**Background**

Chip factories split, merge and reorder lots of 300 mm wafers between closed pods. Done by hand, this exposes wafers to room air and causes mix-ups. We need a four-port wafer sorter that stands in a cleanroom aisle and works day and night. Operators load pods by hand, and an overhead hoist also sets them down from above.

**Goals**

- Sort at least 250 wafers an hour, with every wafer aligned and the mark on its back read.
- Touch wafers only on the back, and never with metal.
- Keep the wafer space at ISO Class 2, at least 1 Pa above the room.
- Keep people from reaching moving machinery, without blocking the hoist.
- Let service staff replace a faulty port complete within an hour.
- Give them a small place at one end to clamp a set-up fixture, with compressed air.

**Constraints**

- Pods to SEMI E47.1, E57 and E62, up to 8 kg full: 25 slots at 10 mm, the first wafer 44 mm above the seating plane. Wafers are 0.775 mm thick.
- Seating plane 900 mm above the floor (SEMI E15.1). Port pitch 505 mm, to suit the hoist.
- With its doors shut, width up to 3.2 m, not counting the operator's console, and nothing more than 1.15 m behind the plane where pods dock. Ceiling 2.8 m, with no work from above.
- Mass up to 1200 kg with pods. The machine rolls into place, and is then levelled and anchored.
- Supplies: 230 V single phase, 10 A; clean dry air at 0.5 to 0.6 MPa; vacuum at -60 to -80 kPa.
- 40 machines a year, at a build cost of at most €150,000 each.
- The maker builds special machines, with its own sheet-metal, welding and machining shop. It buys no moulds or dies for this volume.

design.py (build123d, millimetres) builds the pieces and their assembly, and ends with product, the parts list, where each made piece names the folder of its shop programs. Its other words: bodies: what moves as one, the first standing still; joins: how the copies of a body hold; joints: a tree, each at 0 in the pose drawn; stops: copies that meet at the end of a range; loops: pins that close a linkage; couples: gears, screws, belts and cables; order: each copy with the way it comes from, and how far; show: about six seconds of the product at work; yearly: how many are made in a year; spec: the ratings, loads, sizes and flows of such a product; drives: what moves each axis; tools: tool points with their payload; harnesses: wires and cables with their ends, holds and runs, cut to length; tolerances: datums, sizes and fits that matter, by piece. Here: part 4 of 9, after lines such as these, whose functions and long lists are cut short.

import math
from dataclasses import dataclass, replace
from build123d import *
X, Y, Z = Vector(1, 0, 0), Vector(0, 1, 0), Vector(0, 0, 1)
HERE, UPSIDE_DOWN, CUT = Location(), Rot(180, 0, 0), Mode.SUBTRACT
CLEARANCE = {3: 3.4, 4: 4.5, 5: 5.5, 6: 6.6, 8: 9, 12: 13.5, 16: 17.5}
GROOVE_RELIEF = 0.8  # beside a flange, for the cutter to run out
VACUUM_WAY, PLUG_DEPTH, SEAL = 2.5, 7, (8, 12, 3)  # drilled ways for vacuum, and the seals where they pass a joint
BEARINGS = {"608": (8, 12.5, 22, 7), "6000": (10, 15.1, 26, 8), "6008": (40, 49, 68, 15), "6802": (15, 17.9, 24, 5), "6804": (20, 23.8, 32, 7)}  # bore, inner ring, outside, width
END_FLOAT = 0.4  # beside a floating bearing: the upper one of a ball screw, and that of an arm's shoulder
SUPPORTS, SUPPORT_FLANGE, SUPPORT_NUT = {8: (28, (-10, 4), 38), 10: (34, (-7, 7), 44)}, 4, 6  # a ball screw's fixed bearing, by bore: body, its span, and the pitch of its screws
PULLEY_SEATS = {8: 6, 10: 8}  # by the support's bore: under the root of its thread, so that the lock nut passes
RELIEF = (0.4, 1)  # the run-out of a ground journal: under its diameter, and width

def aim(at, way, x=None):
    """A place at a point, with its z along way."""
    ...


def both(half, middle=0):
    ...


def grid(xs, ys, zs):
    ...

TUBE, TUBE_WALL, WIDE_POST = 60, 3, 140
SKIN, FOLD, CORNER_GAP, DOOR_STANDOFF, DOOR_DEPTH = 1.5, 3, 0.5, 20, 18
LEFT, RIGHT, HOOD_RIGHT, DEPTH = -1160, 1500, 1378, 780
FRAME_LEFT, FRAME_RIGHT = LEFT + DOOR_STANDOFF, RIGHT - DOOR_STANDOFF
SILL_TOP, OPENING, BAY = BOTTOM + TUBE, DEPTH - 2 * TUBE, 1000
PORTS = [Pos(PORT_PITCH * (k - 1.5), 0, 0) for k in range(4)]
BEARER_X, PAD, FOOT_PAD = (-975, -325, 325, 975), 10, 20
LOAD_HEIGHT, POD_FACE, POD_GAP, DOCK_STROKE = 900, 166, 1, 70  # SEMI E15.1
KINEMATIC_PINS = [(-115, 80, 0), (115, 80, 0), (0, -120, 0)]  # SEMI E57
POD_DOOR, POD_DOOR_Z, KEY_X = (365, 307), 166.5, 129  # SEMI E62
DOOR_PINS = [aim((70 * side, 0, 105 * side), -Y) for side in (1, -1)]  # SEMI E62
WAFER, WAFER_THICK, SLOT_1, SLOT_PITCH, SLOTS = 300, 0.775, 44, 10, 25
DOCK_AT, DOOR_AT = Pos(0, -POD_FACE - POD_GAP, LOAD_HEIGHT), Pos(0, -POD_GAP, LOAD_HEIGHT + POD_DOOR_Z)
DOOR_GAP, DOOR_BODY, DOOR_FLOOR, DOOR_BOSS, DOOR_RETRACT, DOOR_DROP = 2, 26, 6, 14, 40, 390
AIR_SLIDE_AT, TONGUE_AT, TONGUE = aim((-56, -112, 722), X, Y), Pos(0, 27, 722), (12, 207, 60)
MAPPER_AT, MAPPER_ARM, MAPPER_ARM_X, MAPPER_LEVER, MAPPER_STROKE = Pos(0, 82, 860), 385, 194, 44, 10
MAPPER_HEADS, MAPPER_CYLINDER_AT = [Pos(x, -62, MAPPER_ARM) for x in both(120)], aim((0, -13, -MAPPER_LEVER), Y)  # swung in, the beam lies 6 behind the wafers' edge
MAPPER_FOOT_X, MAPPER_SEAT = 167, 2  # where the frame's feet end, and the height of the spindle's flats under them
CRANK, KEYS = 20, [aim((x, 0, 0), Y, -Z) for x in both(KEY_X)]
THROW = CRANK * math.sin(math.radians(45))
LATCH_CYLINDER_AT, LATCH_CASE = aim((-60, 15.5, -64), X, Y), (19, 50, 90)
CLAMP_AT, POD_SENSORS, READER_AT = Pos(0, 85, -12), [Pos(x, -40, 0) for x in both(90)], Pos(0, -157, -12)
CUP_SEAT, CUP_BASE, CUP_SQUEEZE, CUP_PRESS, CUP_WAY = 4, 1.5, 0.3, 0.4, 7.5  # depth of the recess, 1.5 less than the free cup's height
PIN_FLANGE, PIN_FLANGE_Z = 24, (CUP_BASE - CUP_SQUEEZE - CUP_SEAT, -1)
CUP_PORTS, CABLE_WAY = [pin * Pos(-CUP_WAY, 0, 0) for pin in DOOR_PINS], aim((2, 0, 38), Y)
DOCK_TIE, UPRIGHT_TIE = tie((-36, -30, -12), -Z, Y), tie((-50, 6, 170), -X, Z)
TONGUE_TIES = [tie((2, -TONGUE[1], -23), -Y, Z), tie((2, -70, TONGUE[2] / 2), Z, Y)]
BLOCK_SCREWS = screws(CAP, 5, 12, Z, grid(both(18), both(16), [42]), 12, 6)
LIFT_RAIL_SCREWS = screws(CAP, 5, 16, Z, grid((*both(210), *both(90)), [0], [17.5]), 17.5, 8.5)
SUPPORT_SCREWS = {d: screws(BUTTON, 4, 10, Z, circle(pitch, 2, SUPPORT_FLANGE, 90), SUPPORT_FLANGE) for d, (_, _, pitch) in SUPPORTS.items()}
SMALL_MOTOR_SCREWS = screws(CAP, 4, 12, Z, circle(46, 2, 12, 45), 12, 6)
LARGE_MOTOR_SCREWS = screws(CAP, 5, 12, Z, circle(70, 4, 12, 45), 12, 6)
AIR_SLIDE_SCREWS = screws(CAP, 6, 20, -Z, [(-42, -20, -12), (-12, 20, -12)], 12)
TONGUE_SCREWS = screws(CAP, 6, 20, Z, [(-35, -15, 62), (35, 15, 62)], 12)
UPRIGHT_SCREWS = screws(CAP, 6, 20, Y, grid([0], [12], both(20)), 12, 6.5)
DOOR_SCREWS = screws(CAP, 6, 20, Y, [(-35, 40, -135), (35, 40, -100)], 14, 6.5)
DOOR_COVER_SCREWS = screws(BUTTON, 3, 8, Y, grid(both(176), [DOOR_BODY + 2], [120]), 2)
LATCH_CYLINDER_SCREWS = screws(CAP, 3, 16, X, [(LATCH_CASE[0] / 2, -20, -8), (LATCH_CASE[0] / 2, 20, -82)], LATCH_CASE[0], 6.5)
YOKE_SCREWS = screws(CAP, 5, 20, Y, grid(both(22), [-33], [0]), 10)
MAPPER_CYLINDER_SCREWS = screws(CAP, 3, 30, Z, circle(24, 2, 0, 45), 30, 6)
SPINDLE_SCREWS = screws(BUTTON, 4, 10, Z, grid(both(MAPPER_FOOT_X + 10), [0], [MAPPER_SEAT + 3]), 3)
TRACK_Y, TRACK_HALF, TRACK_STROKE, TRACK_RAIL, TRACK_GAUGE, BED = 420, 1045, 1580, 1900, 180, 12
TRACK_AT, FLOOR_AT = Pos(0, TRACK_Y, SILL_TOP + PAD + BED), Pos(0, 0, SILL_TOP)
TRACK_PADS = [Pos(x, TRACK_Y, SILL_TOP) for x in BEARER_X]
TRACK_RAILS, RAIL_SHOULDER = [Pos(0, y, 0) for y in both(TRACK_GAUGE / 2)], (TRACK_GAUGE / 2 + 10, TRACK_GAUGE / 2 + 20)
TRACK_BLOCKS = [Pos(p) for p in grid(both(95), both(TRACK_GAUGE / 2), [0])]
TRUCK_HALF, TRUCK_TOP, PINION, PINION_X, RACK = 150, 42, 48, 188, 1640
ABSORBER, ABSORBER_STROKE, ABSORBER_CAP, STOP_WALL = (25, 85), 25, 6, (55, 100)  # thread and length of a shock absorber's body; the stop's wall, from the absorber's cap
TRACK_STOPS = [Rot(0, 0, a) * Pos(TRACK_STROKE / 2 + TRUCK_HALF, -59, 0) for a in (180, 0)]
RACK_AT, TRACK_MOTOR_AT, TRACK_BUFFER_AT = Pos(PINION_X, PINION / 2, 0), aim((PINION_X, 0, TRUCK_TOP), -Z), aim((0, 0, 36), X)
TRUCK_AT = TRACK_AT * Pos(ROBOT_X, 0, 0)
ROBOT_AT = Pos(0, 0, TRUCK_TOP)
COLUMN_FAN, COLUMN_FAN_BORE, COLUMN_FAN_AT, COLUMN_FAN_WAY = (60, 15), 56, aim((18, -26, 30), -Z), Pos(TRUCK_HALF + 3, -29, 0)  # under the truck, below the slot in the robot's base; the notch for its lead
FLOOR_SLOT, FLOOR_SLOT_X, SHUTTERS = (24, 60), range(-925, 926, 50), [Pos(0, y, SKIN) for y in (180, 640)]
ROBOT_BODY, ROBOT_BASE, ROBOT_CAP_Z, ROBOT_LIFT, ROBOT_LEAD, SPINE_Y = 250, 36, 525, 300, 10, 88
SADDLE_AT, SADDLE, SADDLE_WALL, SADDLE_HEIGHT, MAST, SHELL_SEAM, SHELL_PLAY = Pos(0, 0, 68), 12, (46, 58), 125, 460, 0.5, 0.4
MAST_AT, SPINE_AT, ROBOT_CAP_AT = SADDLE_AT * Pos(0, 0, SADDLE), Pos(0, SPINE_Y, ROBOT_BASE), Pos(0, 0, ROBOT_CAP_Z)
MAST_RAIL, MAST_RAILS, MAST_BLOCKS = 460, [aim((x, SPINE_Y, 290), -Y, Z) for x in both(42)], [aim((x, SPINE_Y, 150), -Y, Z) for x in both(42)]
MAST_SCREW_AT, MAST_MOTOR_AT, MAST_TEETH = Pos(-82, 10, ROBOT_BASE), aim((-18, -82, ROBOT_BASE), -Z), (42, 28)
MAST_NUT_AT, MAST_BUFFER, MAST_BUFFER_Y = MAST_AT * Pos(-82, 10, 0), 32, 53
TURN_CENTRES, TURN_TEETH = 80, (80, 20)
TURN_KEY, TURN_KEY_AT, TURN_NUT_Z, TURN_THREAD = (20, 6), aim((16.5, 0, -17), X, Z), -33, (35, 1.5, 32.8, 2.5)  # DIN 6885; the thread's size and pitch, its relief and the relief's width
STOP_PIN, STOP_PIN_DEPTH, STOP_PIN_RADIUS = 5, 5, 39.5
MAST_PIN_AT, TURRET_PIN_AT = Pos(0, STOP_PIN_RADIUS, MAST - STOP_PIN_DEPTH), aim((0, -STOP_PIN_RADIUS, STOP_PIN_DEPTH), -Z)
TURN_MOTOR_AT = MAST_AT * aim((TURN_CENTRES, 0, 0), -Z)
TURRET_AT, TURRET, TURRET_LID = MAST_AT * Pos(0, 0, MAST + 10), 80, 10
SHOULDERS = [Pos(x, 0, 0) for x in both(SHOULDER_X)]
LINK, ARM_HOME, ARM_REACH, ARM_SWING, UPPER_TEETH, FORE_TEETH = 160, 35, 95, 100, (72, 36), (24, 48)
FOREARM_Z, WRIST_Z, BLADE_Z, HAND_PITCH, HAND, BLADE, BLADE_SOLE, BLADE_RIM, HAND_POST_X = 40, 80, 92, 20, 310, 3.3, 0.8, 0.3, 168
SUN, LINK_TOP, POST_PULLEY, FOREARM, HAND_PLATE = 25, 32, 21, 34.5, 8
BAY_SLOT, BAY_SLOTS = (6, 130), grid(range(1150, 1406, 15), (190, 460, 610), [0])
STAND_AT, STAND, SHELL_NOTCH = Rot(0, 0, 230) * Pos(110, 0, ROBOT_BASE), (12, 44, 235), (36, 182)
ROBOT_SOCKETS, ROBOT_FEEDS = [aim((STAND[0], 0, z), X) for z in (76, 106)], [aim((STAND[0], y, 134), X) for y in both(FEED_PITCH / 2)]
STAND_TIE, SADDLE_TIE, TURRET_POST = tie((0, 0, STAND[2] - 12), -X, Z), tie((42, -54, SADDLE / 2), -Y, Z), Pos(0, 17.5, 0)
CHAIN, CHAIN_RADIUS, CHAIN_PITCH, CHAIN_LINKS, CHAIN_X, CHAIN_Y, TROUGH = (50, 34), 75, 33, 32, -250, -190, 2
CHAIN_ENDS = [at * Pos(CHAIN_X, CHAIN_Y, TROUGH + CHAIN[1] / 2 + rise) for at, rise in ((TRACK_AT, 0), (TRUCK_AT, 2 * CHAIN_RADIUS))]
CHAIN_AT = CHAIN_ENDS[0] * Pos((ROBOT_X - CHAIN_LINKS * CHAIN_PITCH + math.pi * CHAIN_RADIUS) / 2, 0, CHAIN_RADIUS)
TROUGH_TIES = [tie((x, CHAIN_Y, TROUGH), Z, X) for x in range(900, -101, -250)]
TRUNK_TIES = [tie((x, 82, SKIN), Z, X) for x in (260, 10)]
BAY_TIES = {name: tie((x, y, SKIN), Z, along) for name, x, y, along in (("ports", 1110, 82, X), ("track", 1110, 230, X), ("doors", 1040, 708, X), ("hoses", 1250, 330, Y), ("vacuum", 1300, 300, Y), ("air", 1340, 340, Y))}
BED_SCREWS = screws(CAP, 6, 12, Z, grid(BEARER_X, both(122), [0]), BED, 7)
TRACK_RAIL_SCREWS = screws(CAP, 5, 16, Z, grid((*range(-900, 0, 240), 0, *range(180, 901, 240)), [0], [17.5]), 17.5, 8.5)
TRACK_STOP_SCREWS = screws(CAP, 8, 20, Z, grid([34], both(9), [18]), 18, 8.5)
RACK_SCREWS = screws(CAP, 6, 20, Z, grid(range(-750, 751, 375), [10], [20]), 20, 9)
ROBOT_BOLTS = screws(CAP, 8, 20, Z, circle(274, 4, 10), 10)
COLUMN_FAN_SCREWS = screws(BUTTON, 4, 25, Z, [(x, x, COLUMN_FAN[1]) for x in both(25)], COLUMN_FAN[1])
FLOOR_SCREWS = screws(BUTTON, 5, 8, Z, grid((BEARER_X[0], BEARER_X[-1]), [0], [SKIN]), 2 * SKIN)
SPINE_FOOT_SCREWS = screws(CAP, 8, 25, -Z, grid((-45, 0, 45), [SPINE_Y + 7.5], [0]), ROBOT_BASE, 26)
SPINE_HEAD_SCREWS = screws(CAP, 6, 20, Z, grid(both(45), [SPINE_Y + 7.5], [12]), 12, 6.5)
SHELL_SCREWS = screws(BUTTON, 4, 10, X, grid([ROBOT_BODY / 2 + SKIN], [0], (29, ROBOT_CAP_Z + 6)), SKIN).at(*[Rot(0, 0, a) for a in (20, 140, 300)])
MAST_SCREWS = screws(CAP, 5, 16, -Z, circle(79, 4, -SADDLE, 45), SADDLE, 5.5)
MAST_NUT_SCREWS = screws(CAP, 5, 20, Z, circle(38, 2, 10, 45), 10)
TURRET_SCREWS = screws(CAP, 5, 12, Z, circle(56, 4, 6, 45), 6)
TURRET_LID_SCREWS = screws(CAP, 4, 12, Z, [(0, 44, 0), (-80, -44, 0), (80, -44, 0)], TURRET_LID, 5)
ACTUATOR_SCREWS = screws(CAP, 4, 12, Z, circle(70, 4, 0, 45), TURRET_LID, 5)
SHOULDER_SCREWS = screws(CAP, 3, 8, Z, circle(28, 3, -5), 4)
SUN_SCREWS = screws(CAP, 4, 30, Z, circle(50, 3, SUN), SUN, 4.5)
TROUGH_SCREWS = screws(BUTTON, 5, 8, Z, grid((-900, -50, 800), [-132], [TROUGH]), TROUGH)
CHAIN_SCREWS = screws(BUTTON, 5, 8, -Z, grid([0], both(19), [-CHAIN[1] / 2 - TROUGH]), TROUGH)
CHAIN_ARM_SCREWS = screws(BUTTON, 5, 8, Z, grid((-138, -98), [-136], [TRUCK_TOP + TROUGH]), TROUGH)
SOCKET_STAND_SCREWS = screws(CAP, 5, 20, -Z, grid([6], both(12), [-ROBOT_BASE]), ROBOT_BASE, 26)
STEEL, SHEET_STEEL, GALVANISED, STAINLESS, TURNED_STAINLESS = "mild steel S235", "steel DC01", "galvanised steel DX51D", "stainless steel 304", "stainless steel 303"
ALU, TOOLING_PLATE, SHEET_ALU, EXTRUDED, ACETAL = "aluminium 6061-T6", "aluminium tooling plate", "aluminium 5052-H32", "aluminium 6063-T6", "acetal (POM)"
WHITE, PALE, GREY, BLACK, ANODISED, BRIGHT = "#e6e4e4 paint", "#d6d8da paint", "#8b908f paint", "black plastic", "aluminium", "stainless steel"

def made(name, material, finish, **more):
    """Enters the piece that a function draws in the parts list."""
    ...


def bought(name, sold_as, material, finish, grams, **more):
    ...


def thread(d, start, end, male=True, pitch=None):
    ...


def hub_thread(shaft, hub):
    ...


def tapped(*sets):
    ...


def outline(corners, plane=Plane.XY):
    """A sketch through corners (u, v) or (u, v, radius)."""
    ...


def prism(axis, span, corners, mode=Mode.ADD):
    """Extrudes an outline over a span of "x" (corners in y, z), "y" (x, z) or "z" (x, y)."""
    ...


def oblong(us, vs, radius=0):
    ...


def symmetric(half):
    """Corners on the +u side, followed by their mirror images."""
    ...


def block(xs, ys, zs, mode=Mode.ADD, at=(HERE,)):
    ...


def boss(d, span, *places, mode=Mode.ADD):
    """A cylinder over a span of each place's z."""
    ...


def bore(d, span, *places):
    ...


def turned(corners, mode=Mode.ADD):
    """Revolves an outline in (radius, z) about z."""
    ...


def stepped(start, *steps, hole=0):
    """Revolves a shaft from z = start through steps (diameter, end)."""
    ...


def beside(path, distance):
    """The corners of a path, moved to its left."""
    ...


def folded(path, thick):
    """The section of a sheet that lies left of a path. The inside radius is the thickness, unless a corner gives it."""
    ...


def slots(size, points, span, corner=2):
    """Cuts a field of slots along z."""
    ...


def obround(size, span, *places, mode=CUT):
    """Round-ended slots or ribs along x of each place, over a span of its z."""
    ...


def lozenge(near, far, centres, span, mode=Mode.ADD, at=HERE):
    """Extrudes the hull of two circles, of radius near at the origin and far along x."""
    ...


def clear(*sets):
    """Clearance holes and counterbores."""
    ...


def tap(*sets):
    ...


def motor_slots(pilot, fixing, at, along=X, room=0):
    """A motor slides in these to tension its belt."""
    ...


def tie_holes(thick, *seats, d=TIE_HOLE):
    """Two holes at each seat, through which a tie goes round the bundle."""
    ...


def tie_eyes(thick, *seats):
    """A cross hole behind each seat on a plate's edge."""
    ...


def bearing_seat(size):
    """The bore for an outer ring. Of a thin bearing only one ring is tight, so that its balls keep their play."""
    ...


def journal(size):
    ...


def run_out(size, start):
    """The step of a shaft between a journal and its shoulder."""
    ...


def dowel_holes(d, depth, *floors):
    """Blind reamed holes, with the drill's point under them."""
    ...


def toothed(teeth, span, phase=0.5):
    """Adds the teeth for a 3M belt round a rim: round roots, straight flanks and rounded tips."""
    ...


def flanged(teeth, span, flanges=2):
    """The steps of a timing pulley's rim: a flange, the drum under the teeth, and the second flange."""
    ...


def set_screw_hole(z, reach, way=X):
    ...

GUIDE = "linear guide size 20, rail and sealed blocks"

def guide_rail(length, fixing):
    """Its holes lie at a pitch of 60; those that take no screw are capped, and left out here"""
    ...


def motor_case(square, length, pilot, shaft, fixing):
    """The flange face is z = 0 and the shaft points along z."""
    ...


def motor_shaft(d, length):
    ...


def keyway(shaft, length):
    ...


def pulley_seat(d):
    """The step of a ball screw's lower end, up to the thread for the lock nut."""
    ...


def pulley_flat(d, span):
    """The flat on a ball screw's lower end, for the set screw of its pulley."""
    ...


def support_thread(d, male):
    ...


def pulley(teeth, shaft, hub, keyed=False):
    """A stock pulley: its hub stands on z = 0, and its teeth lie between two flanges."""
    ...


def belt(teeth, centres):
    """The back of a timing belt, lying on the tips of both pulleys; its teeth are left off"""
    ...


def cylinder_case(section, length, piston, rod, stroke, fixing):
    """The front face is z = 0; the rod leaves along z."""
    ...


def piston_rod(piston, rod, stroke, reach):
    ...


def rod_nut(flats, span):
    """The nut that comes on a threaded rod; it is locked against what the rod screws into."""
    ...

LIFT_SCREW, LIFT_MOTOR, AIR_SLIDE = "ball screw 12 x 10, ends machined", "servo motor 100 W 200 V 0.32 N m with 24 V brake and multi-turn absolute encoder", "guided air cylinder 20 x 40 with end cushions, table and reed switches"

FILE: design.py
@bought("Air slide body", AIR_SLIDE, ALU, ANODISED, 750, threads=tapped(TONGUE_SCREWS))
def make_air_slide_body():
    """The body travels with the door, so that one loop brings all hoses."""
    with BuildPart() as part:
        block(both(52), both(35), (12, 50))
        prism("x", (-5 - DOOR_RETRACT, 45), symmetric([(10.05, 12), (16.05, 22.05)]), CUT)
        tap(TONGUE_SCREWS)
    return part.part


@bought("Air slide table", AIR_SLIDE, ALU, ANODISED, 330, threads=tapped(AIR_SLIDE_SCREWS))
def make_air_slide_table():
    with BuildPart() as part:
        block(both(52), both(35), (0, 11.95))
        prism("x", (-5, 45), symmetric([(9.95, 11.95), (15.95, 22)]))
        tap(AIR_SLIDE_SCREWS)
    return part.part


@made("Door tongue", ALU, ANODISED)
def make_door_tongue():
    """Its round nose turns the hanging loop of hoses toward the door."""
    thick, long, high = TONGUE
    with BuildPart() as part:
        prism("x", both(thick / 2), [(0, -high / 2), (0, high / 2), (-long, high / 2, 52), (-long, -high / 2, 3)])
        tie_eyes(thick, *TONGUE_TIES)
        clear(TONGUE_SCREWS.at(AIR_SLIDE_AT).seen_from(TONGUE_AT))
        tap(UPRIGHT_SCREWS)
    return part.part


@made("Door upright", ALU, ANODISED)
def make_door_upright():
    own = TONGUE_AT.inverse()
    with BuildPart() as part:
        prism("y", (0, 12), symmetric([(18, -32, 5), (50, 60, 20), (50, 260, 8)]))
        bore(20, (0, 12), CABLE_WAY)
        tie_eyes(6, UPRIGHT_TIE)
        clear(UPRIGHT_SCREWS, DOOR_SCREWS.at(own * DOOR_AT))
        tap(YOKE_SCREWS.at(own * MAPPER_AT), MAPPER_CYLINDER_SCREWS.at(own * MAPPER_AT * MAPPER_CYLINDER_AT))
    return part.part


# ---------------------------------------------------------------- Load port: door and latch
LATCH_CYLINDER, SLIDER_Z = "flat air cylinder 25 x 28, double acting, with rod nut and reed switches", (-32, -9)  # at 0.6 MPa, 1.8 N m or more on each key
KEY_STEM = 5, (-6, 0.2)


@made("Port door", ALU, ANODISED)
def make_port_door():
    """SEMI E62 door, 365 x 307, hard anodised; y runs inward from its face."""
    wide, high, corner = POD_DOOR[0] / 2, POD_DOOR[1] / 2, 6.5
    room = [(55, -85), (55, 12 - high), (wide - 12, 12 - high), (wide - 12, high - 12), (12 - wide, high - 12), (12 - wide, 12 - high), (-44, 12 - high), (-44, -85)]
    with BuildPart() as part:
        prism("y", (0, DOOR_BODY), oblong(both(wide), both(high), 8))
        prism("y", (DOOR_FLOOR, DOOR_BODY), [(*p, corner) for p in room], CUT)
        boss(17.8, (DOOR_FLOOR, DOOR_BOSS), *KEYS)
        boss(26, (-DOOR_BOSS, -DOOR_FLOOR), *DOOR_PINS)
        for x in both(KEY_X):
            prism("y", (DOOR_FLOOR, DOOR_BOSS), oblong(both(20, x), (SLIDER_Z[0] - 6, SLIDER_Z[0] - 0.1), 2))  # slider guides
        for x in both(LATCH_CASE[2] / 2 + 4.05, LATCH_CYLINDER_AT.position.X - LATCH_CASE[2] / 2):
            prism("y", (DOOR_FLOOR, DOOR_FLOOR + 3), oblong(both(4, x), both(10, LATCH_CYLINDER_AT.position.Z), 2))  # these take the cylinder's thrust
        bore(8, (0, DOOR_BOSS), *KEYS)
        bore(12.5, (0, 2), *KEYS)
        bore(34, (-CUP_SEAT, 0), *DOOR_PINS)
        bore(6, (-DOOR_BOSS, 0), *DOOR_PINS)
        bore(3, (-DOOR_BOSS, 0), *CUP_PORTS)  # M3 for the cups' vacuum fittings
        tap(DOOR_SCREWS, DOOR_COVER_SCREWS, LATCH_CYLINDER_SCREWS.at(LATCH_CYLINDER_AT))
    return part.part


@made("Door cover", SHEET_ALU, ANODISED)
def make_door_cover():
    back = (DOOR_BODY, DOOR_BODY + 2)
    with BuildPart() as part:
        prism("y", back, oblong(both(POD_DOOR[0] / 2), both(POD_DOOR[1] / 2), 8))
        prism("y", back, oblong((-150, -68), (-140, -42), 10), CUT)  # way for the hoses, and to their fittings
        clear(DOOR_SCREWS, DOOR_COVER_SCREWS)
    return part.part


@made("Door pin", TURNED_STAINLESS, BRIGHT)
def make_door_pin():
    """SEMI E62 registration pin: 9 across, 11 proud. Its flange squeezes the cup's base, and lets the vacuum through by two holes."""
    under, over = PIN_FLANGE_Z
    with BuildPart() as part:
        turned([(0, -14), (2.6, -14), (3.015, -13), (3.015, -CUP_SEAT), (4.5, -CUP_SEAT), (4.5, under), (PIN_FLANGE / 2, under), (PIN_FLANGE / 2, over), (4.5, over), (4.5, 8), (2.5, 11), (0, 11)])
        bore(2, PIN_FLANGE_Z, *[Pos(0, y, 0) for y in both(CUP_WAY)])
    return part.part


@bought("Suction cup", "ring suction cup 30, 5.5 high when free, with a base for clamping", "silicone", "#3c78c8 plastic", 2)
def make_suction_cup():
    """The pin's flange squeezes its base. Its free lip stands 1.5 out of the door's face; here the pod's door has spread it."""
    with BuildPart() as part:
        turned([(9.5, -CUP_SEAT), (13.5, -CUP_SEAT), (14.2, -1.4), (16.3, -0.4), (16.3, CUP_PRESS), (15.3, CUP_PRESS), (13.1, -0.6), (12.2, CUP_BASE - CUP_SEAT), (9.5, CUP_BASE - CUP_SEAT)])
    return part.part


@made("Latch key", "stainless steel 17-4PH", BRIGHT)
def make_latch_key():
    """SEMI E62 key: stem 5, head 13 x 4."""
    stem, (neck, collar) = KEY_STEM
    with BuildPart() as part:
        stepped(neck - 3, (13, neck), (stem, collar), (12, 2), (7.96, 22))
        chamfer(part.edges().sort_by(Axis.Z)[-1], 0.4)
        block(both(7), (2, 7), (neck - 3, neck), CUT, [HERE, Rot(0, 0, 180)])
        block((-4, -3.5), both(4), (15, 22), CUT)  # flat for the set screw
    return part.part


@made("Latch crank", TURNED_STAINLESS, BRIGHT)
def make_latch_crank():
    arm = Rot(0, 0, 45)
    with BuildPart() as part:
        lozenge(9, 5, CRANK, (14.1, 22), at=arm)
        boss(5, (7, 14.1), arm * Pos(CRANK, 0, 0))
        bore(8, (14.1, 22))
        set_screw_hole(18, 12, -X)
    return part.part


@made("Latch slider", ACETAL, "white plastic")
def make_latch_slider():
    """Drawn at the start of its stroke; its two slots carry the crank pins round."""
    (left, right), (low, high), sole, lug = both(KEY_X + 22, -THROW), SLIDER_Z, DOOR_FLOOR + 0.1, (-20, 4)
    eye = both(9, LATCH_CYLINDER_AT.position.Z)
    with BuildPart() as part:
        prism("y", (sole, DOOR_BOSS), [(left, high, 2), (left, low, 2), (lug[0], low, 3.5), (lug[0], eye[0]), (lug[1], eye[0]), (lug[1], low, 3.5), (right, low, 2), (right, high, 2)])
        block(lug, (sole, 24), eye)
        obround((2 * CRANK + 8, 5.1), (0, DOOR_BOSS), *[aim((x, 0, 0), Y, Z) for x in both(KEY_X, -THROW)])
        bore(8, (0, 70), LATCH_CYLINDER_AT)
    return part.part


@bought("Latch cylinder", LATCH_CYLINDER, ALU, ANODISED, 210)
def make_latch_cylinder():
    return cylinder_case(LATCH_CASE[:2], LATCH_CASE[2], 14, 8, 2 * THROW, LATCH_CYLINDER_SCREWS)  # its oval piston is drawn round


@bought("Latch rod", LATCH_CYLINDER, STAINLESS, BRIGHT, 50, threads=[thread(8, (0, 0, 40), (0, 0, 58))])
def make_latch_rod():
    with BuildPart() as part:
        piston_rod(14, 8, 2 * THROW, 58)
        rod_nut(13, (36, 40))
    return part.part


# ---------------------------------------------------------------- Load port: mapper
MAPPER_CYLINDER = "compact air cylinder 12 x 10 with end cushions, rod clevis and reed switches"


@made("Mapper yoke", ACETAL, BLACK)
def make_mapper_yoke():
    with BuildPart() as part:
        prism("z", both(12), symmetric([(50, -43), (50, 12), (35, 12), (35, -33, 6.5)]))
        bore(8, both(50), aim((0, 0, 0), X))
        clear(YOKE_SCREWS)
    return part.part


@made("Mapper spindle", TURNED_STAINLESS, BRIGHT)
def make_mapper_spindle():
    with BuildPart() as part:
        boss(7.95, both(MAPPER_ARM_X - 3))
        chamfer(part.edges().filter_by(GeomType.CIRCLE), 0.5)
        block(both(4), (MAPPER_SEAT, 4), (MAPPER_FOOT_X - 1, MAPPER_ARM_X), CUT, [HERE, Rot(0, 180, 0)])  # flats for the frame's feet
        block((3.5, 4), both(4), both(5), CUT)  # flat for the lever's set screw
        tap(SPINDLE_SCREWS.seen_from(aim((0, 0, 0), X)))
    return part.part


@made("Mapper lever", ALU, ANODISED)
def make_mapper_lever():
    tip = -MAPPER_LEVER - 6
    with BuildPart() as part:
        block(both(34.9), both(9), both(9))
        prism("y", both(6), symmetric([(3, tip), (3, -9, 6.5), (20, -9), (20, 0)]))
        block(both(3), both(2.05), (tip, 4 - MAPPER_LEVER), CUT)  # fork for the clevis pin
        bore(8, both(35), aim((0, 0, 0), X))
        set_screw_hole(0, 9, Y)
    return part.part


@made("Mapper frame", SHEET_ALU, ANODISED)
def make_mapper_frame():
    """Its two feet are screwed down on the spindle's flats, and its two fingers reach into the pod."""
    legs = symmetric([(-MAPPER_FOOT_X, MAPPER_SEAT + 3), (-MAPPER_ARM_X, MAPPER_SEAT + 3, 4), (-MAPPER_ARM_X, MAPPER_ARM, 24)])
    with BuildPart() as part:
        prism("y", (-8, 12), folded(legs, 3))
        for head in MAPPER_HEADS:
            prism("z", (MAPPER_ARM, MAPPER_ARM + 3), oblong(both(7, head.position.X), (head.position.Y - 6, 0), 2))
        clear(SPINDLE_SCREWS)
        bore(3, (0, 3), *MAPPER_HEADS)
    return part.part


@bought("Mapper head", "side-view through-beam mapping head M3, 24 V", STAINLESS, BRIGHT, 2, threads=[thread(3, (0, 0, 0), (0, 0, 3))])
def make_mapper_head():
    with BuildPart() as part:
        stepped(-4, (8, 0), (3, 3))
    return part.part


@bought("Mapper cylinder", MAPPER_CYLINDER, ALU, ANODISED, 42)
def make_mapper_cylinder():
    return cylinder_case((26, 26), 30, 12, 6, MAPPER_STROKE, MAPPER_CYLINDER_SCREWS)


@bought("Mapper rod", MAPPER_CYLINDER, STAINLESS, BRIGHT, 18)
def make_mapper_rod():
    pin = -MAPPER_CYLINDER_AT.position.Y
    with BuildPart() as part:
        piston_rod(12, 6, MAPPER_STROKE, 1)
        block(both(5.3), both(4.5), (1, pin + 5))
        block(both(3.2), both(4.5), (4, pin + 5), CUT)
        boss(4, both(5.3), aim((0, 0, pin), X))
    return part.part


# ---------------------------------------------------------------- Pods and wafers, from the wafer axis in the load plane (SEMI E47.1)
POD_BODY_Z, POD_FRAME, POD_TOP, POD_SIDE, POD_WALL = (25, 303), 208, 338, 167, 3
POD_PLAN = [(POD_SIDE, 142), (POD_SIDE, -48, 16), (128, -134, 8), (0, -178, 200)]
SHIPPER_PLAN = [(POD_SIDE, 142), (POD_SIDE, -100, 25), (122, -156, 16), (0, -172, 300)]
PODS = (("Amber pod", 1), ("Clear pod", 1), ("Black pod", 0), ("Black pod", 0))  # and how many wafers each holds
POD, SHIPPER = "front-opening pod for 25 wafers of 300", "front-opening shipping box for 25 wafers of 300"

def pod_shell(plan):
    low, high = POD_BODY_Z
    outer = symmetric(plan)
    inner = [(*corner, *(r - POD_WALL for r in c[2:])) for corner, c in zip(beside(outer, -POD_WALL), outer)]
    seats = [aim(p, Z, Vector(p).normalized()) for p in KINEMATIC_PINS]
    body = extrude(outline(outer, Plane.XY.offset(low)), high - low, dir=Z, mode=Mode.PRIVATE)
    add(body.fillet(5, body.edges().filter_by(Plane.XY).filter_by(lambda edge: edge.center().Y < 140)))
    prism("y", (140, POD_FACE), oblong(both(POD_FRAME), (3, POD_TOP), 8))
    prism("z", (2, 6), symmetric([(160, 140), (160, -60, 20), (90, -148, 20)]))
    block((-30, 18), both(18), (6, low), at=seats)
    boss(36, (18, low + 12), CLAMP_AT)
    prism("z", (low + POD_WALL, high - POD_WALL), inner, CUT)
    block(both(POD_SIDE - POD_WALL), (140, POD_FACE), (low + POD_WALL, high - POD_WALL), CUT)
    prism("y", (145, POD_FACE), oblong(both(POD_DOOR[0] / 2 + 1), both(POD_DOOR[1] / 2 + 1, POD_DOOR_Z), 9), CUT)
    block(both(15), (-40, 60), (-1.5, 0), at=[Pos(x, 0, SLOT_1 + SLOT_PITCH * k) for x in both(150) for k in range(SLOTS)])
    block((-28, 16), (-20, 0), (-20, 0), CUT, [at * Pos(0, 0, 14.5) * Rot(45, 0, 0) for at in seats])  # 90 degree grooves, SEMI E57
    bore(27, (18, 24), CLAMP_AT)
    block(both(12.5), both(5), (14, 18), CUT, [CLAMP_AT])


def pod_flange(base):
    prism("z", (base, base + 8), oblong(both(72), both(72), 10))
    prism("z", (base + 8, base + 27), oblong(both(52), both(52), 12))
    prism("z", (base + 27, POD_TOP), oblong(both(71), both(71), 8))
    bore(35, (base + 12, POD_TOP))


bought("Amber pod", POD, "PC", "#d85c08 clear", 2900)


@bought("Black pod", POD, "PC ESD", "#1c1b1a plastic", 3100)
def make_pod(flanged=False):
    low, high = POD_BODY_Z
    with BuildPart() as part:
        pod_shell(POD_PLAN)
        block(both(3), (-158, -151), (low + 8, high - 8), at=[Pos(x, 0, 0) for x in both(75)])  # frame of the rear window
        if flanged:
            pod_flange(high)
    return part.part


@bought("Clear pod", SHIPPER, "PC", "clear", 2700)
def make_clear_pod():
    low, high = POD_BODY_Z
    with BuildPart() as part:
        pod_shell(SHIPPER_PLAN)
        for x in both(105):  # the box stands on these ribs when it is shipped
            prism("x", both(4, x), [(140, high), (-150, high), (-157, high - 7), (-157, low + 6), (-176, low + 6, 6), (-176, 70, 6), (-166, 80, 6), (-166, 250, 6), (-176, 260, 6), (-176, high + 8, 14), (140, high + 8)])
    return part.part


@bought("Box grip", SHIPPER, "PC", "#e6dcc4 plastic", 150)
def make_box_grip():
    with BuildPart() as part:
        prism("z", (0, 12), oblong(both(95), both(124), 6))
        for x, wide in ((-55, 22), (0, 64), (55, 22)):
            slots((wide, 52), grid([x], (-87, -29, 29, 87), [0]), (0, 12))
    return part.part


@bought("Pod flange", POD, "PC ESD", BLACK, 220)
def make_pod_flange():
    with BuildPart() as part:
        pod_flange(POD_BODY_Z[1])
    return part.part


@bought("Pod handle", POD, "PC ESD", BLACK, 110)
def make_pod_handle():
    with BuildPart() as part:
        prism("z", (0, 24), oblong(both(55), both(100), 50))
        prism("z", (4, 24), oblong(both(35), both(78), 32), CUT)
    return part.part


@bought("Card holder", POD, "PC", "white plastic", 25)
def make_card_holder():
    with BuildPart() as part:
        prism("z", (0, 4), oblong(both(60), both(51), 2))
        block(both(54), both(45), (3, 4), CUT)
    return part.part


@bought("Pod door", "door of a 300 mm pod", "PC", "#b4aa96 plastic", 1100, prop=True)
def make_pod_door():
    with BuildPart() as part:
        prism("y", (-20, 0), oblong(both(POD_DOOR[0] / 2), both(POD_DOOR[1] / 2), 8))
        block(both(7), both(2.65), (-6, 0), CUT, KEYS)
        bore(16, (-11, -5.8), *KEYS)
        bore(9.1, (0, 13), *DOOR_PINS)
        bore(WAFER + 1, both(130), Pos(0, -POD_FACE, 0))
    return part.part


@bought("Wafer", "silicon wafer 300 x 0.775", "crystal silicon", "#6a7080 plastic", 128, prop=True)
def make_wafer():
    with BuildPart() as part:
        boss(WAFER, (0, WAFER_THICK))
        block((0, 4), (0, 4), (0, WAFER_THICK), CUT, [Pos(0, WAFER / 2 - 1, 0) * Rot(0, 0, 45)])
    return part.part


# ---------------------------------------------------------------- Floor and track
TRACK_MOTOR, RACK_SET = "servo motor 400 W 200 V 1.27 N m with 24 V brake, multi-turn absolute encoder and 5:1 planetary gearbox", "ground rack and pinion set, module 1.5, 32 teeth"


def floor_slots(middles):
    columns = [x for x in FLOOR_SLOT_X if x not in BEARER_X]
    slots(FLOOR_SLOT, grid(columns, [y for middle in middles for y in both(40, middle)], [0]), (0, SKIN), corner=0)


@made("Floor", STAINLESS, BRIGHT)
def make_floor():
    with BuildPart() as part:
        block((FRAME_LEFT + TUBE - 10, FRAME_RIGHT - TUBE + 10), (TUBE + 1, DEPTH - TUBE - 1), (0, SKIN))
        tie_holes(SKIN, *[port * seat for port in PORTS for seat in TRUNK_TIES], *BAY_TIES.values(), d=8.5)
        slots((50, 286), [tuple(at.position) for at in TRACK_PADS], (0, SKIN))
        clear(FLOOR_SCREWS.at(*SHUTTERS))
        floor_slots([at.position.Y for at in SHUTTERS])
        slots(BAY_SLOT, BAY_SLOTS, (0, SKIN), corner=0)
    return part.part


@made("Floor shutter", STAINLESS, BRIGHT)
def make_floor_shutter():
    """Set along its screw slots to throttle the exhaust."""
    with BuildPart() as part:
        block(both(BAY + 10), both(78), (0, SKIN))
        slots((26, CLEARANCE[5]), [(seat.position.X + 10, 0) for seat in FLOOR_SCREWS.seats], (0, SKIN))
        floor_slots([0])
    return part.part


@made("Track bed", ALU, ANODISED)
def make_track_bed():
    with BuildPart() as part:
        block(both(TRACK_HALF), both(140), (-BED, 0))
        block(both(TRACK_HALF), RAIL_SHOULDER, (0, 2.5))  # the master rail is set against it
        clear(BED_SCREWS)
        tap(replace(TRACK_RAIL_SCREWS, length=20).at(*TRACK_RAILS), TRACK_STOP_SCREWS.at(*TRACK_STOPS), RACK_SCREWS.at(RACK_AT), replace(TROUGH_SCREWS, length=16))
    return part.part


@bought("Track rail", GUIDE, STEEL, BRIGHT, 4150)
def make_track_rail():
    return guide_rail(TRACK_RAIL, TRACK_RAIL_SCREWS)


@made("Track stop", ALU, ANODISED)
def make_track_stop():
    near, far = STOP_WALL
    with BuildPart() as part:
        prism("y", both(19), [(23, 0), (far, 0), (far, 55), (near, 55), (near, 18), (23, 18)])
        bore(ABSORBER[0], STOP_WALL, TRACK_BUFFER_AT)
        clear(TRACK_STOP_SCREWS)
    return part.part


ABSORBER_BODY = ABSORBER_CAP + ABSORBER_STROKE


@bought("Shock absorber", "hydraulic shock absorber M25 x 1.5, stroke 25, 100 J, with cap and lock nut", STEEL, "nickel", 350, threads=[thread(ABSORBER[0], (0, 0, ABSORBER_BODY), (0, 0, STOP_WALL[1]), pitch=1.5)])
def make_shock_absorber():
    """Its stroke lies beyond the track's range. The rod is drawn out, as one with the body"""
    with BuildPart() as part:
        stepped(0, (20, ABSORBER_CAP), (8, ABSORBER_BODY), (ABSORBER[0], ABSORBER_BODY + ABSORBER[1]))
        rod_nut(32, (STOP_WALL[1], STOP_WALL[1] + 8))
    return part.part


@bought("Track motor", TRACK_MOTOR, ALU, "black paint", 2750, threads=tapped(LARGE_MOTOR_SCREWS))
def make_track_motor():
    return motor_case(60, 225, 50, 14, LARGE_MOTOR_SCREWS)


@bought("Track motor shaft", TRACK_MOTOR, "steel C45", BRIGHT, 72)
def make_track_motor_shaft():
    return motor_shaft(14, 40)


@bought("Track pinion", RACK_SET, "steel C45", BRIGHT, 240, threads=hub_thread(14, 30))
def make_track_pinion():
    """Drawn at its pitch circle, and the rack at its pitch line"""
    with BuildPart() as part:
        stepped(0, (30, 8), (PINION, 24), hole=14)
        keyway(14, 24)
        set_screw_hole(4, 15)
    return part.part


@bought("Track rack", RACK_SET, "steel C45", BRIGHT, 4550)
def make_track_rack():
    with BuildPart() as part:
        block(both(RACK / 2), (0.1, 18), (0, 20))
        clear(RACK_SCREWS)
    return part.part


@made("Truck", ALU, ANODISED)
def make_truck():
    half = [(-TRUCK_HALF, -TRUCK_HALF, 10), (TRUCK_HALF, -TRUCK_HALF, 10), (TRUCK_HALF, -36, 6), (PINION_X + 36, -36, 6)]
    x, y, _ = COLUMN_FAN_WAY.position
    notch = [(TRUCK_HALF, y + 4, 3), (x + 3.5, y + 4, 3), (x + 3.5, -36, 2)]
    with BuildPart() as part:
        prism("z", (30, TRUCK_TOP), half[:2] + notch + half[3:] + [(x, -y, radius) for x, y, radius in reversed(half)])
        bore(50, (0, 12), TRACK_MOTOR_AT)
        clear(BLOCK_SCREWS.at(*TRACK_BLOCKS), LARGE_MOTOR_SCREWS.at(TRACK_MOTOR_AT))
        bore(COLUMN_FAN_BORE, (-12, 0), COLUMN_FAN_AT)
        tap(ROBOT_BOLTS.at(ROBOT_AT), replace(CHAIN_ARM_SCREWS, length=16), COLUMN_FAN_SCREWS.at(COLUMN_FAN_AT))
    return part.part


def fan_wheel(across, span):
    """The air way of an axial fan, with hub and blades drawn as part of its frame"""
    bore(across, span)
    boss(0.45 * across, span)
    block((0, across / 2 + 0.5), both(0.6), span, at=[Rot(0, 0, 360 * k / 7) for k in range(7)])


@bought("Column fan", "axial fan 60 x 60 x 15, 24 V 2 W, 30 m3/h, 45 Pa", "PBT-GF30", BLACK, 40)
def make_column_fan():
    """It draws air in at the gap round the mast and down the column, faster than the sinking mast displaces it, and blows it out over the floor."""
    square, thick = COLUMN_FAN
    with BuildPart() as part:
        prism("z", (0, thick), oblong(both(square / 2), both(square / 2), 4))
        fan_wheel(COLUMN_FAN_BORE, (0, thick))
        clear(COLUMN_FAN_SCREWS)
    return part.part


@made("Chain trough", STAINLESS, BRIGHT)
def make_chain_trough():
    """The chain unrolls on its left half, and its cables lie on the right."""
    edge = CHAIN_Y - CHAIN[0] / 2 - 8
    with BuildPart() as part:
        prism("x", (-TRACK_HALF - 25, 930), folded([(edge, 25), (edge, 0), (-126, 0)], TROUGH))
        tie_holes(TROUGH, *TROUGH_TIES)
        clear(TROUGH_SCREWS, CHAIN_SCREWS.at(CHAIN_ENDS[0]).seen_from(TRACK_AT))
    return part.part


@made("Chain arm", STAINLESS, BRIGHT)
def make_chain_arm():
    """From the truck's corner it reaches over the chain's moving end."""
    top, web = TROUGH + CHAIN[1] + 2 * CHAIN_RADIUS, -TRUCK_HALF - 6
    with BuildPart() as part:
        prism("x", (CHAIN_X - 20, -86), folded([(CHAIN_Y - CHAIN[0] / 2 - 3, top), (web, top), (web, TRUCK_TOP), (-124, TRUCK_TOP)], TROUGH))
        left, right = [(CHAIN_X - 20, top + TROUGH), (CHAIN_X - 20, top - 40), (-TRUCK_HALF, TRUCK_TOP + 15), (-TRUCK_HALF, TRUCK_TOP)], [(-86, TRUCK_TOP), (-86, TRUCK_TOP + 20)]
        prism("y", (2 * CHAIN_Y, 0), [*left, *right, (CHAIN_X + 20, top - 15), (CHAIN_X + 20, top + TROUGH)], Mode.INTERSECT)
        clear(CHAIN_ARM_SCREWS, CHAIN_SCREWS.at(CHAIN_ENDS[1] * UPSIDE_DOWN).seen_from(TRUCK_AT))
    return part.part


ENERGY_CHAIN = "clean-room energy chain 50 x 34, radius 75, 32 links, with clamping end brackets"


@bought("Energy chain", ENERGY_CHAIN, "PA6-GF30", BLACK, 720)
def make_energy_chain():
    """The middle of its bend is the origin."""
    (wide, high), (low, top) = CHAIN, [at.position.X - CHAIN_AT.position.X - 12 for at in CHAIN_ENDS]
    bars = [Pos(x, 0, side * CHAIN_RADIUS) for side, end in ((-1, low), (1, top)) for x in range(CHAIN_PITCH // 2, int(end) - 8, CHAIN_PITCH)]
    bars += [Rot(0, 180 * (k + 0.5) / 7, 0) * up(-CHAIN_RADIUS) for k in range(7)]
    with BuildPart() as part:
        with BuildSketch(Plane.XZ) as band:
            Circle(CHAIN_RADIUS + high / 2)
            Circle(CHAIN_RADIUS - high / 2, mode=CUT)
            Rectangle(2 * CHAIN_RADIUS, 4 * CHAIN_RADIUS, align=(Align.MIN, Align.CENTER), mode=CUT)
            for side, end in ((-1, low), (1, top)):
                with Locations((end / 2, side * CHAIN_RADIUS)):
                    Rectangle(end, high)
        extrude(band.sketch, wide / 2, both=True)
        block(both(TRACK_STROKE), both(wide / 2 - 5), both(2 * CHAIN_RADIUS), CUT)
        for side in (-1, 1):
            block(both(8), both(wide / 2 - 5), (side * (high / 2 - 4), side * (high / 2 - 1)), at=bars)
    return part.part


@bought("Chain bracket", ENERGY_CHAIN, "PA6-GF30", BLACK, 35, threads=tapped(CHAIN_SCREWS))
def make_chain_bracket():
    with BuildPart() as part:
        prism("x", both(12), oblong(both(CHAIN[0] / 2), both(CHAIN[1] / 2), 2))
        bore(19, both(12), aim((0, 0, 0), X))
        tap(CHAIN_SCREWS)
    return part.part


# ---------------------------------------------------------------- Robot column
MAST_SCREW, MAST_MOTOR = "ball screw 16 x 10, ends machined", "servo motor 200 W 200 V 0.64 N m with 24 V brake and multi-turn absolute encoder"
TURN_MOTOR = "servo motor 100 W 200 V 0.32 N m with multi-turn absolute encoder and 15:1 planetary gearbox"
REACH_ACTUATOR = "hollow-shaft servo actuator 24 V 30 W with absolute encoder and 50:1 strain wave gear"
MAST_BELT_RUN = MAST_MOTOR_AT.position - MAST_SCREW_AT.position
MAST_BELT_AT = aim(MAST_SCREW_AT.position, Z, MAST_BELT_RUN)
SHAFT_WAIST = [(20.5, 15), (19.5, 25), (19.5, MAST - 25), (20.5, MAST - 15)]  # its tapers lead a bearing onto its journal
TURN_KEYWAY = TURN_KEY_AT.position.X + TURN_KEY[1] + 0.3


@made("Robot base", ALU, ANODISED)
def make_robot_base():
    with BuildPart() as part:
        stepped(0, (ROBOT_BODY + 44, 10), (ROBOT_BODY - SHELL_PLAY, ROBOT_BASE))
        lozenge(29, 27, MAST_BELT_RUN.length, (-ROBOT_BASE, -12), CUT, MAST_BELT_AT)
        bore(SUPPORTS[10][0], (-12, 0), MAST_SCREW_AT)
        bore(58, (ROBOT_BASE - 6, ROBOT_BASE))  # room under the hollow shaft's nut
        motor_slots(50, LARGE_MOTOR_SCREWS, MAST_MOTOR_AT, MAST_BELT_RUN.normalized(), room=ROBOT_BASE)
        bore(5, (-10, 0), Pos(0, MAST_BUFFER_Y, ROBOT_BASE))
        obround((104, 30), (0, ROBOT_BASE), Rot(0, 0, -55) * Pos(37, 0, 0))  # the harness turns here into the hollow shaft
        clear(ROBOT_BOLTS, SPINE_FOOT_SCREWS, SOCKET_STAND_SCREWS.at(STAND_AT))
        tap(SHELL_SCREWS, SUPPORT_SCREWS[10].at(MAST_SCREW_AT))
    return part.part


@made("Robot spine", ALU, ANODISED)
def make_robot_spine():
    own = SPINE_AT.inverse()
    with BuildPart() as part:
        block(both(66), (0, 15), (0, ROBOT_CAP_Z - ROBOT_BASE))
        tap(SPINE_FOOT_SCREWS.at(own), SPINE_HEAD_SCREWS.at(own * ROBOT_CAP_AT), LIFT_RAIL_SCREWS.at(*MAST_RAILS).at(own))
    return part.part


@made("Robot cap", ALU, "black paint")
def make_robot_cap():
    screw_at = Pos(MAST_SCREW_AT.position.X, MAST_SCREW_AT.position.Y)
    with BuildPart() as part:
        stepped(0, (ROBOT_BODY - SHELL_PLAY, 12), hole=92)
        bore(bearing_seat("6000"), (0, 8 + END_FLOAT), screw_at)
        bore(20, (0, 9), screw_at)
        bore(5, (0, 10), Pos(0, MAST_BUFFER_Y))
        clear(SPINE_HEAD_SCREWS)
        tap(SHELL_SCREWS.seen_from(ROBOT_CAP_AT))
    return part.part


@made("Robot shell", SHEET_ALU, ANODISED)
def make_robot_shell():
    span = (10, ROBOT_CAP_Z + 12)
    with BuildPart() as part:
        stepped(span[0], (ROBOT_BODY + 2 * SKIN, span[1]), hole=ROBOT_BODY)
        block(both(SHELL_SEAM / 2), (0, ROBOT_BODY), span, CUT)
        block((0, 20), both(SHELL_NOTCH[0] / 2), (-ROBOT_BASE, SHELL_NOTCH[1] - ROBOT_BASE), CUT, [STAND_AT])
        clear(SHELL_SCREWS)
    return part.part


@made("Socket stand", ALU, ANODISED)
def make_socket_stand():
    """It shuts the notch in the shell, and holds the fixed leg of the lift's loop."""
    thick, wide, high = STAND
    with BuildPart() as part:
        block((0, thick), both(wide / 2), (0, high))
        bore(16, (-thick, 0), *ROBOT_SOCKETS)
        bore(5, (-thick, 0), *ROBOT_FEEDS)
        tie_holes(thick, STAND_TIE)
        tap(SOCKET_STAND_SCREWS)
    return part.part


@bought("Robot socket", "circular servo socket M17, 630 V with the power insert, with M16 x 1.5 mounting thread", "zinc", "nickel", 35, threads=[thread(16, (0, 0, 0), (0, 0, -STAND[0]), pitch=1.5)])
def make_robot_socket():
    with BuildPart() as part:
        stepped(-STAND[0], (16, 0), (22, 4), (17, 16))
    return part.part


@bought("Mast rail", GUIDE, STEEL, BRIGHT, 1010)
def make_mast_rail():
    return guide_rail(MAST_RAIL, LIFT_RAIL_SCREWS)


@made("Saddle", ALU, ANODISED)
def make_saddle():
    own = SADDLE_AT.inverse()
    with BuildPart() as part:
        prism("z", (0, SADDLE), [(-66, 58), (-66, 35, 10.5), (-108, 35, 8), (-108, -12, 8), (-40, -48, 8), (15, -48, 8), (24, -39, 6.5), (38, -39, 6.5), (38, -54), (46, -54), (46, -26, 10.5), (104, -26, 8), (104, 26, 8), (66, 26, 10.5), (66, 58)])
        block(both(66), SADDLE_WALL, (0, SADDLE_HEIGHT))
        bore(58, (0, SADDLE))
        tie_eyes(8, SADDLE_TIE)
        bore(28.1, (-SADDLE, 0), own * MAST_NUT_AT)
        motor_slots(30, SMALL_MOTOR_SCREWS, own * TURN_MOTOR_AT)
        clear(BLOCK_SCREWS.at(*MAST_BLOCKS).at(own), MAST_SCREWS.at(own * MAST_AT))
        tap(MAST_NUT_SCREWS.at(own * MAST_NUT_AT))
    return part.part


@made("Mast", ALU, ANODISED)
def make_mast():
    with BuildPart() as part:
        stepped(0, (90, MAST), hole=62)
        bore(bearing_seat("6008"), (0, 15), HERE, aim((0, 0, MAST), -Z))
        dowel_holes(STOP_PIN, STOP_PIN_DEPTH, MAST_PIN_AT)
        tap(MAST_SCREWS)
    return part.part


@made("Hollow shaft", TURNED_STAINLESS, BRIGHT)
def make_hollow_shaft():
    top, shoulder, (d, _, root, relief) = MAST - RELIEF[1], TURN_NUT_Z + 0.5, TURN_THREAD
    with BuildPart() as part:
        stepped(TURN_NUT_Z - 8, (d, shoulder - relief), (root, shoulder), (39.96, 0), (journal("6008"), top), run_out("6008", top), (48, MAST + 2), (68, MAST + 10), hole=28)
        turned(SHAFT_WAIST, CUT)
        obround(TURN_KEY, (0, TURN_KEY[1]), TURN_KEY_AT)
        tap(TURRET_SCREWS.at(Pos(0, 0, MAST + 10)))
    return part.part


@bought("Turn key", "parallel key DIN 6885 A 6 x 6 x 20", "steel C45", BRIGHT, 5)
def make_turn_key():
    with BuildPart() as part:
        with BuildSketch():
            SlotOverall(*TURN_KEY)
        extrude(amount=TURN_KEY[1])
    return part.part


def rim(name):
    return flanged(*TOOTHED[name][:3])


def tooth_span(name):
    _, (low, high), flanges, _ = TOOTHED[name]
    return low + GROOVE_RELIEF, high - GROOVE_RELIEF * (flanges - 1)


def pulley_body(name, start, *steps, hole):
    """A made pulley, with its teeth and its bore."""
    teeth, _, _, phase = TOOTHED[name]
    stepped(start, *steps)
    toothed(teeth, tooth_span(name), phase)
    bore(hole, (start, steps[-1][1]))


@made("Turn pulley", ALU, ANODISED)
def make_turn_pulley():
    """The shaft's nut draws it against the lower bearing, which preloads the pair."""
    with BuildPart() as part:
        pulley_body("Turn pulley", TURN_NUT_Z, *rim("Turn pulley"), (54, -1), (48, 0), hole=40)
        block((0, TURN_KEYWAY), both(TURN_KEY[1] / 2), (TURN_NUT_Z, 0), CUT)
    return part.part


@bought("Mast screw", MAST_SCREW, "steel C45", BRIGHT, 760, threads=support_thread(10, True))
def make_mast_screw():
    shoulder, span = SUPPORTS[10][1][1] + 0.5, ROBOT_CAP_Z - ROBOT_BASE
    with BuildPart() as part:
        stepped(-33, pulley_seat(10), (10, shoulder), (14, shoulder + 1), (16, span - 1), (14, span), (journal("6000"), span + 8))
        pulley_flat(PULLEY_SEATS[10], (-22, -14))
    return part.part


@bought("Mast nut", MAST_SCREW, "steel C45", BRIGHT, 240)
def make_mast_nut():
    """Stands on its flange, body up, so that the buffer alone ends the stroke."""
    with BuildPart() as part:
        stepped(0, (48, 10), (28, 42), hole=16.1)
        clear(MAST_NUT_SCREWS)
    return part.part


@bought("Mast motor", MAST_MOTOR, ALU, "black paint", 1300, threads=tapped(LARGE_MOTOR_SCREWS))
def make_mast_motor():
    return motor_case(60, 135, 50, 14, LARGE_MOTOR_SCREWS)


@bought("Mast motor shaft", MAST_MOTOR, "steel C45", BRIGHT, 60)
def make_mast_motor_shaft():
    return motor_shaft(14, 30)


@bought("Turn motor", TURN_MOTOR, ALU, "black paint", 850, threads=tapped(SMALL_MOTOR_SCREWS))
def make_turn_motor():
    return motor_case(42, 125, 30, 8, SMALL_MOTOR_SCREWS)


@bought("Turn motor shaft", TURN_MOTOR, "steel C45", BRIGHT, 20)
def make_turn_motor_shaft():
    return motor_shaft(8, 30)


@bought("Pulley 28T", "flanged timing pulley 3 mm pitch, 28 teeth, bore 14 with keyway", ALU, ANODISED, 18, threads=hub_thread(14, 26))
def make_pulley_28t():
    return pulley(28, 14, 26, keyed=True)


@bought("Pulley 42T", "flanged timing pulley 3 mm pitch, 42 teeth, bore 8", ALU, ANODISED, 40, threads=hub_thread(PULLEY_SEATS[10], 22))
def make_pulley_42t():
    return pulley(42, PULLEY_SEATS[10], 22)


@bought("Mast belt", "timing belt 3 mm pitch, 330 x 9", "rubber PU", "black rubber", 8)
def make_mast_belt():
    return belt(MAST_TEETH, MAST_BELT_RUN.length)


@bought("Turn belt", "timing belt 3 mm pitch, 321 x 9", "rubber PU", "black rubber", 8)
def make_turn_belt():
    return belt(TURN_TEETH, TURN_CENTRES)


@made("Turret", ALU, ANODISED)
def make_turret():
    with BuildPart() as part:
        prism("z", (0, TURRET), oblong(both(105), both(50), 20))
        prism("z", (6, TURRET), oblong(both(93), both(38), 14), CUT)
        boss(7, (6, 32), TURRET_POST)  # the harness is tied to it
        bore(26, (0, 6))
        bore(STOP_PIN, (0, STOP_PIN_DEPTH), TURRET_PIN_AT)
        clear(TURRET_SCREWS)
        tap(TURRET_LID_SCREWS.at(Pos(0, 0, TURRET + TURRET_LID)))
    return part.part


@made("Turret lid", ALU, ANODISED)
def make_turret_lid():
    with BuildPart() as part:
        prism("z", (-TURRET_LID, 0), oblong(both(105), both(50), 20))
        bore(38, (-TURRET_LID, 0), *SHOULDERS)
        clear(TURRET_LID_SCREWS, ACTUATOR_SCREWS.at(*SHOULDERS))
        tap(SUN_SCREWS.at(*SHOULDERS))
    return part.part


@bought("Reach actuator", REACH_ACTUATOR, ALU, "black paint", 520, threads=tapped(ACTUATOR_SCREWS))
def make_reach_actuator():
    with BuildPart() as part:
        prism("z", (-TURRET_LID - 58, -TURRET_LID), oblong(both(30), both(30), 4))
        bore(36.1, (-20, -TURRET_LID))
        bore(8, (-TURRET_LID - 58, -20))
        tap(ACTUATOR_SCREWS)
    return part.part


@bought("Reach output", REACH_ACTUATOR, "steel C45", BRIGHT, 100, threads=tapped(SHOULDER_SCREWS))
def make_reach_output():
    with BuildPart() as part:
        stepped(-20, (36, -9), hole=8)
        tap(SHOULDER_SCREWS)
    return part.part


# ---------------------------------------------------------------- Robot arms and hands
LINK_END, POST_BORE, POST_FLAT, POST_THREAD = Pos(LINK, 0, 0), 5, 6.5, (10, 0.75, 8.8, 1.5)  # the thread's size and pitch, its relief and the relief's width
TOOTHED = {  # teeth, their span, flanges, and phase: the arm's belts have odd counts, so one pulley of each is half a pitch round
    "Turn pulley": (TURN_TEETH[0], (-32, -21), 2, 0.5),
    "Sun pulley": (UPPER_TEETH[0], (15, SUN), 1, 0.5),
    "Elbow pulley": (UPPER_TEETH[1], (15.5, 25), 2, 0),
    "Post pulley": (FORE_TEETH[0], (11, POST_PULLEY), 1, 0.5),
    "Wrist pulley": (FORE_TEETH[1], (11.5, 21), 2, 0),
}
ELBOW_NUT_Z, WRIST_NUT_Z, POST_BEARING = FOREARM_Z + POST_PULLEY, 33, BEARINGS["6802"][3]
SHOULDER_BEARING_Z, ELBOW_BEARINGS_Z, WRIST_BEARINGS_Z = SUN - BEARINGS["6804"][3], (15, FOREARM_Z - POST_BEARING), (11, WRIST_NUT_Z - POST_BEARING)
SHOULDER_STEP = SHOULDER_BEARING_Z - END_FLOAT


def post_end(nut, top):
    """The steps of a post above its journal: relief, thread, and the spigot that runs in the seal."""
    d, _, relief, width = POST_THREAD
    return (relief, nut - 0.5 + width), (d, nut + 5), (SEAL[0], top)


@bought("Rotary seal", "lip seal 8 x 12 x 3", "rubber FKM", "black rubber", 0.3)
def make_rotary_seal():
    shaft, outside, width = SEAL
    with BuildPart() as part:
        turned([(outside / 2, width), (outside / 2, 0), (outside / 2 - 0.8, 0), (outside / 2 - 0.8, 2), (shaft / 2 + 0.4, 0.5), (shaft / 2, 0.8), (shaft / 2 + 0.6, width)])
    return part.part
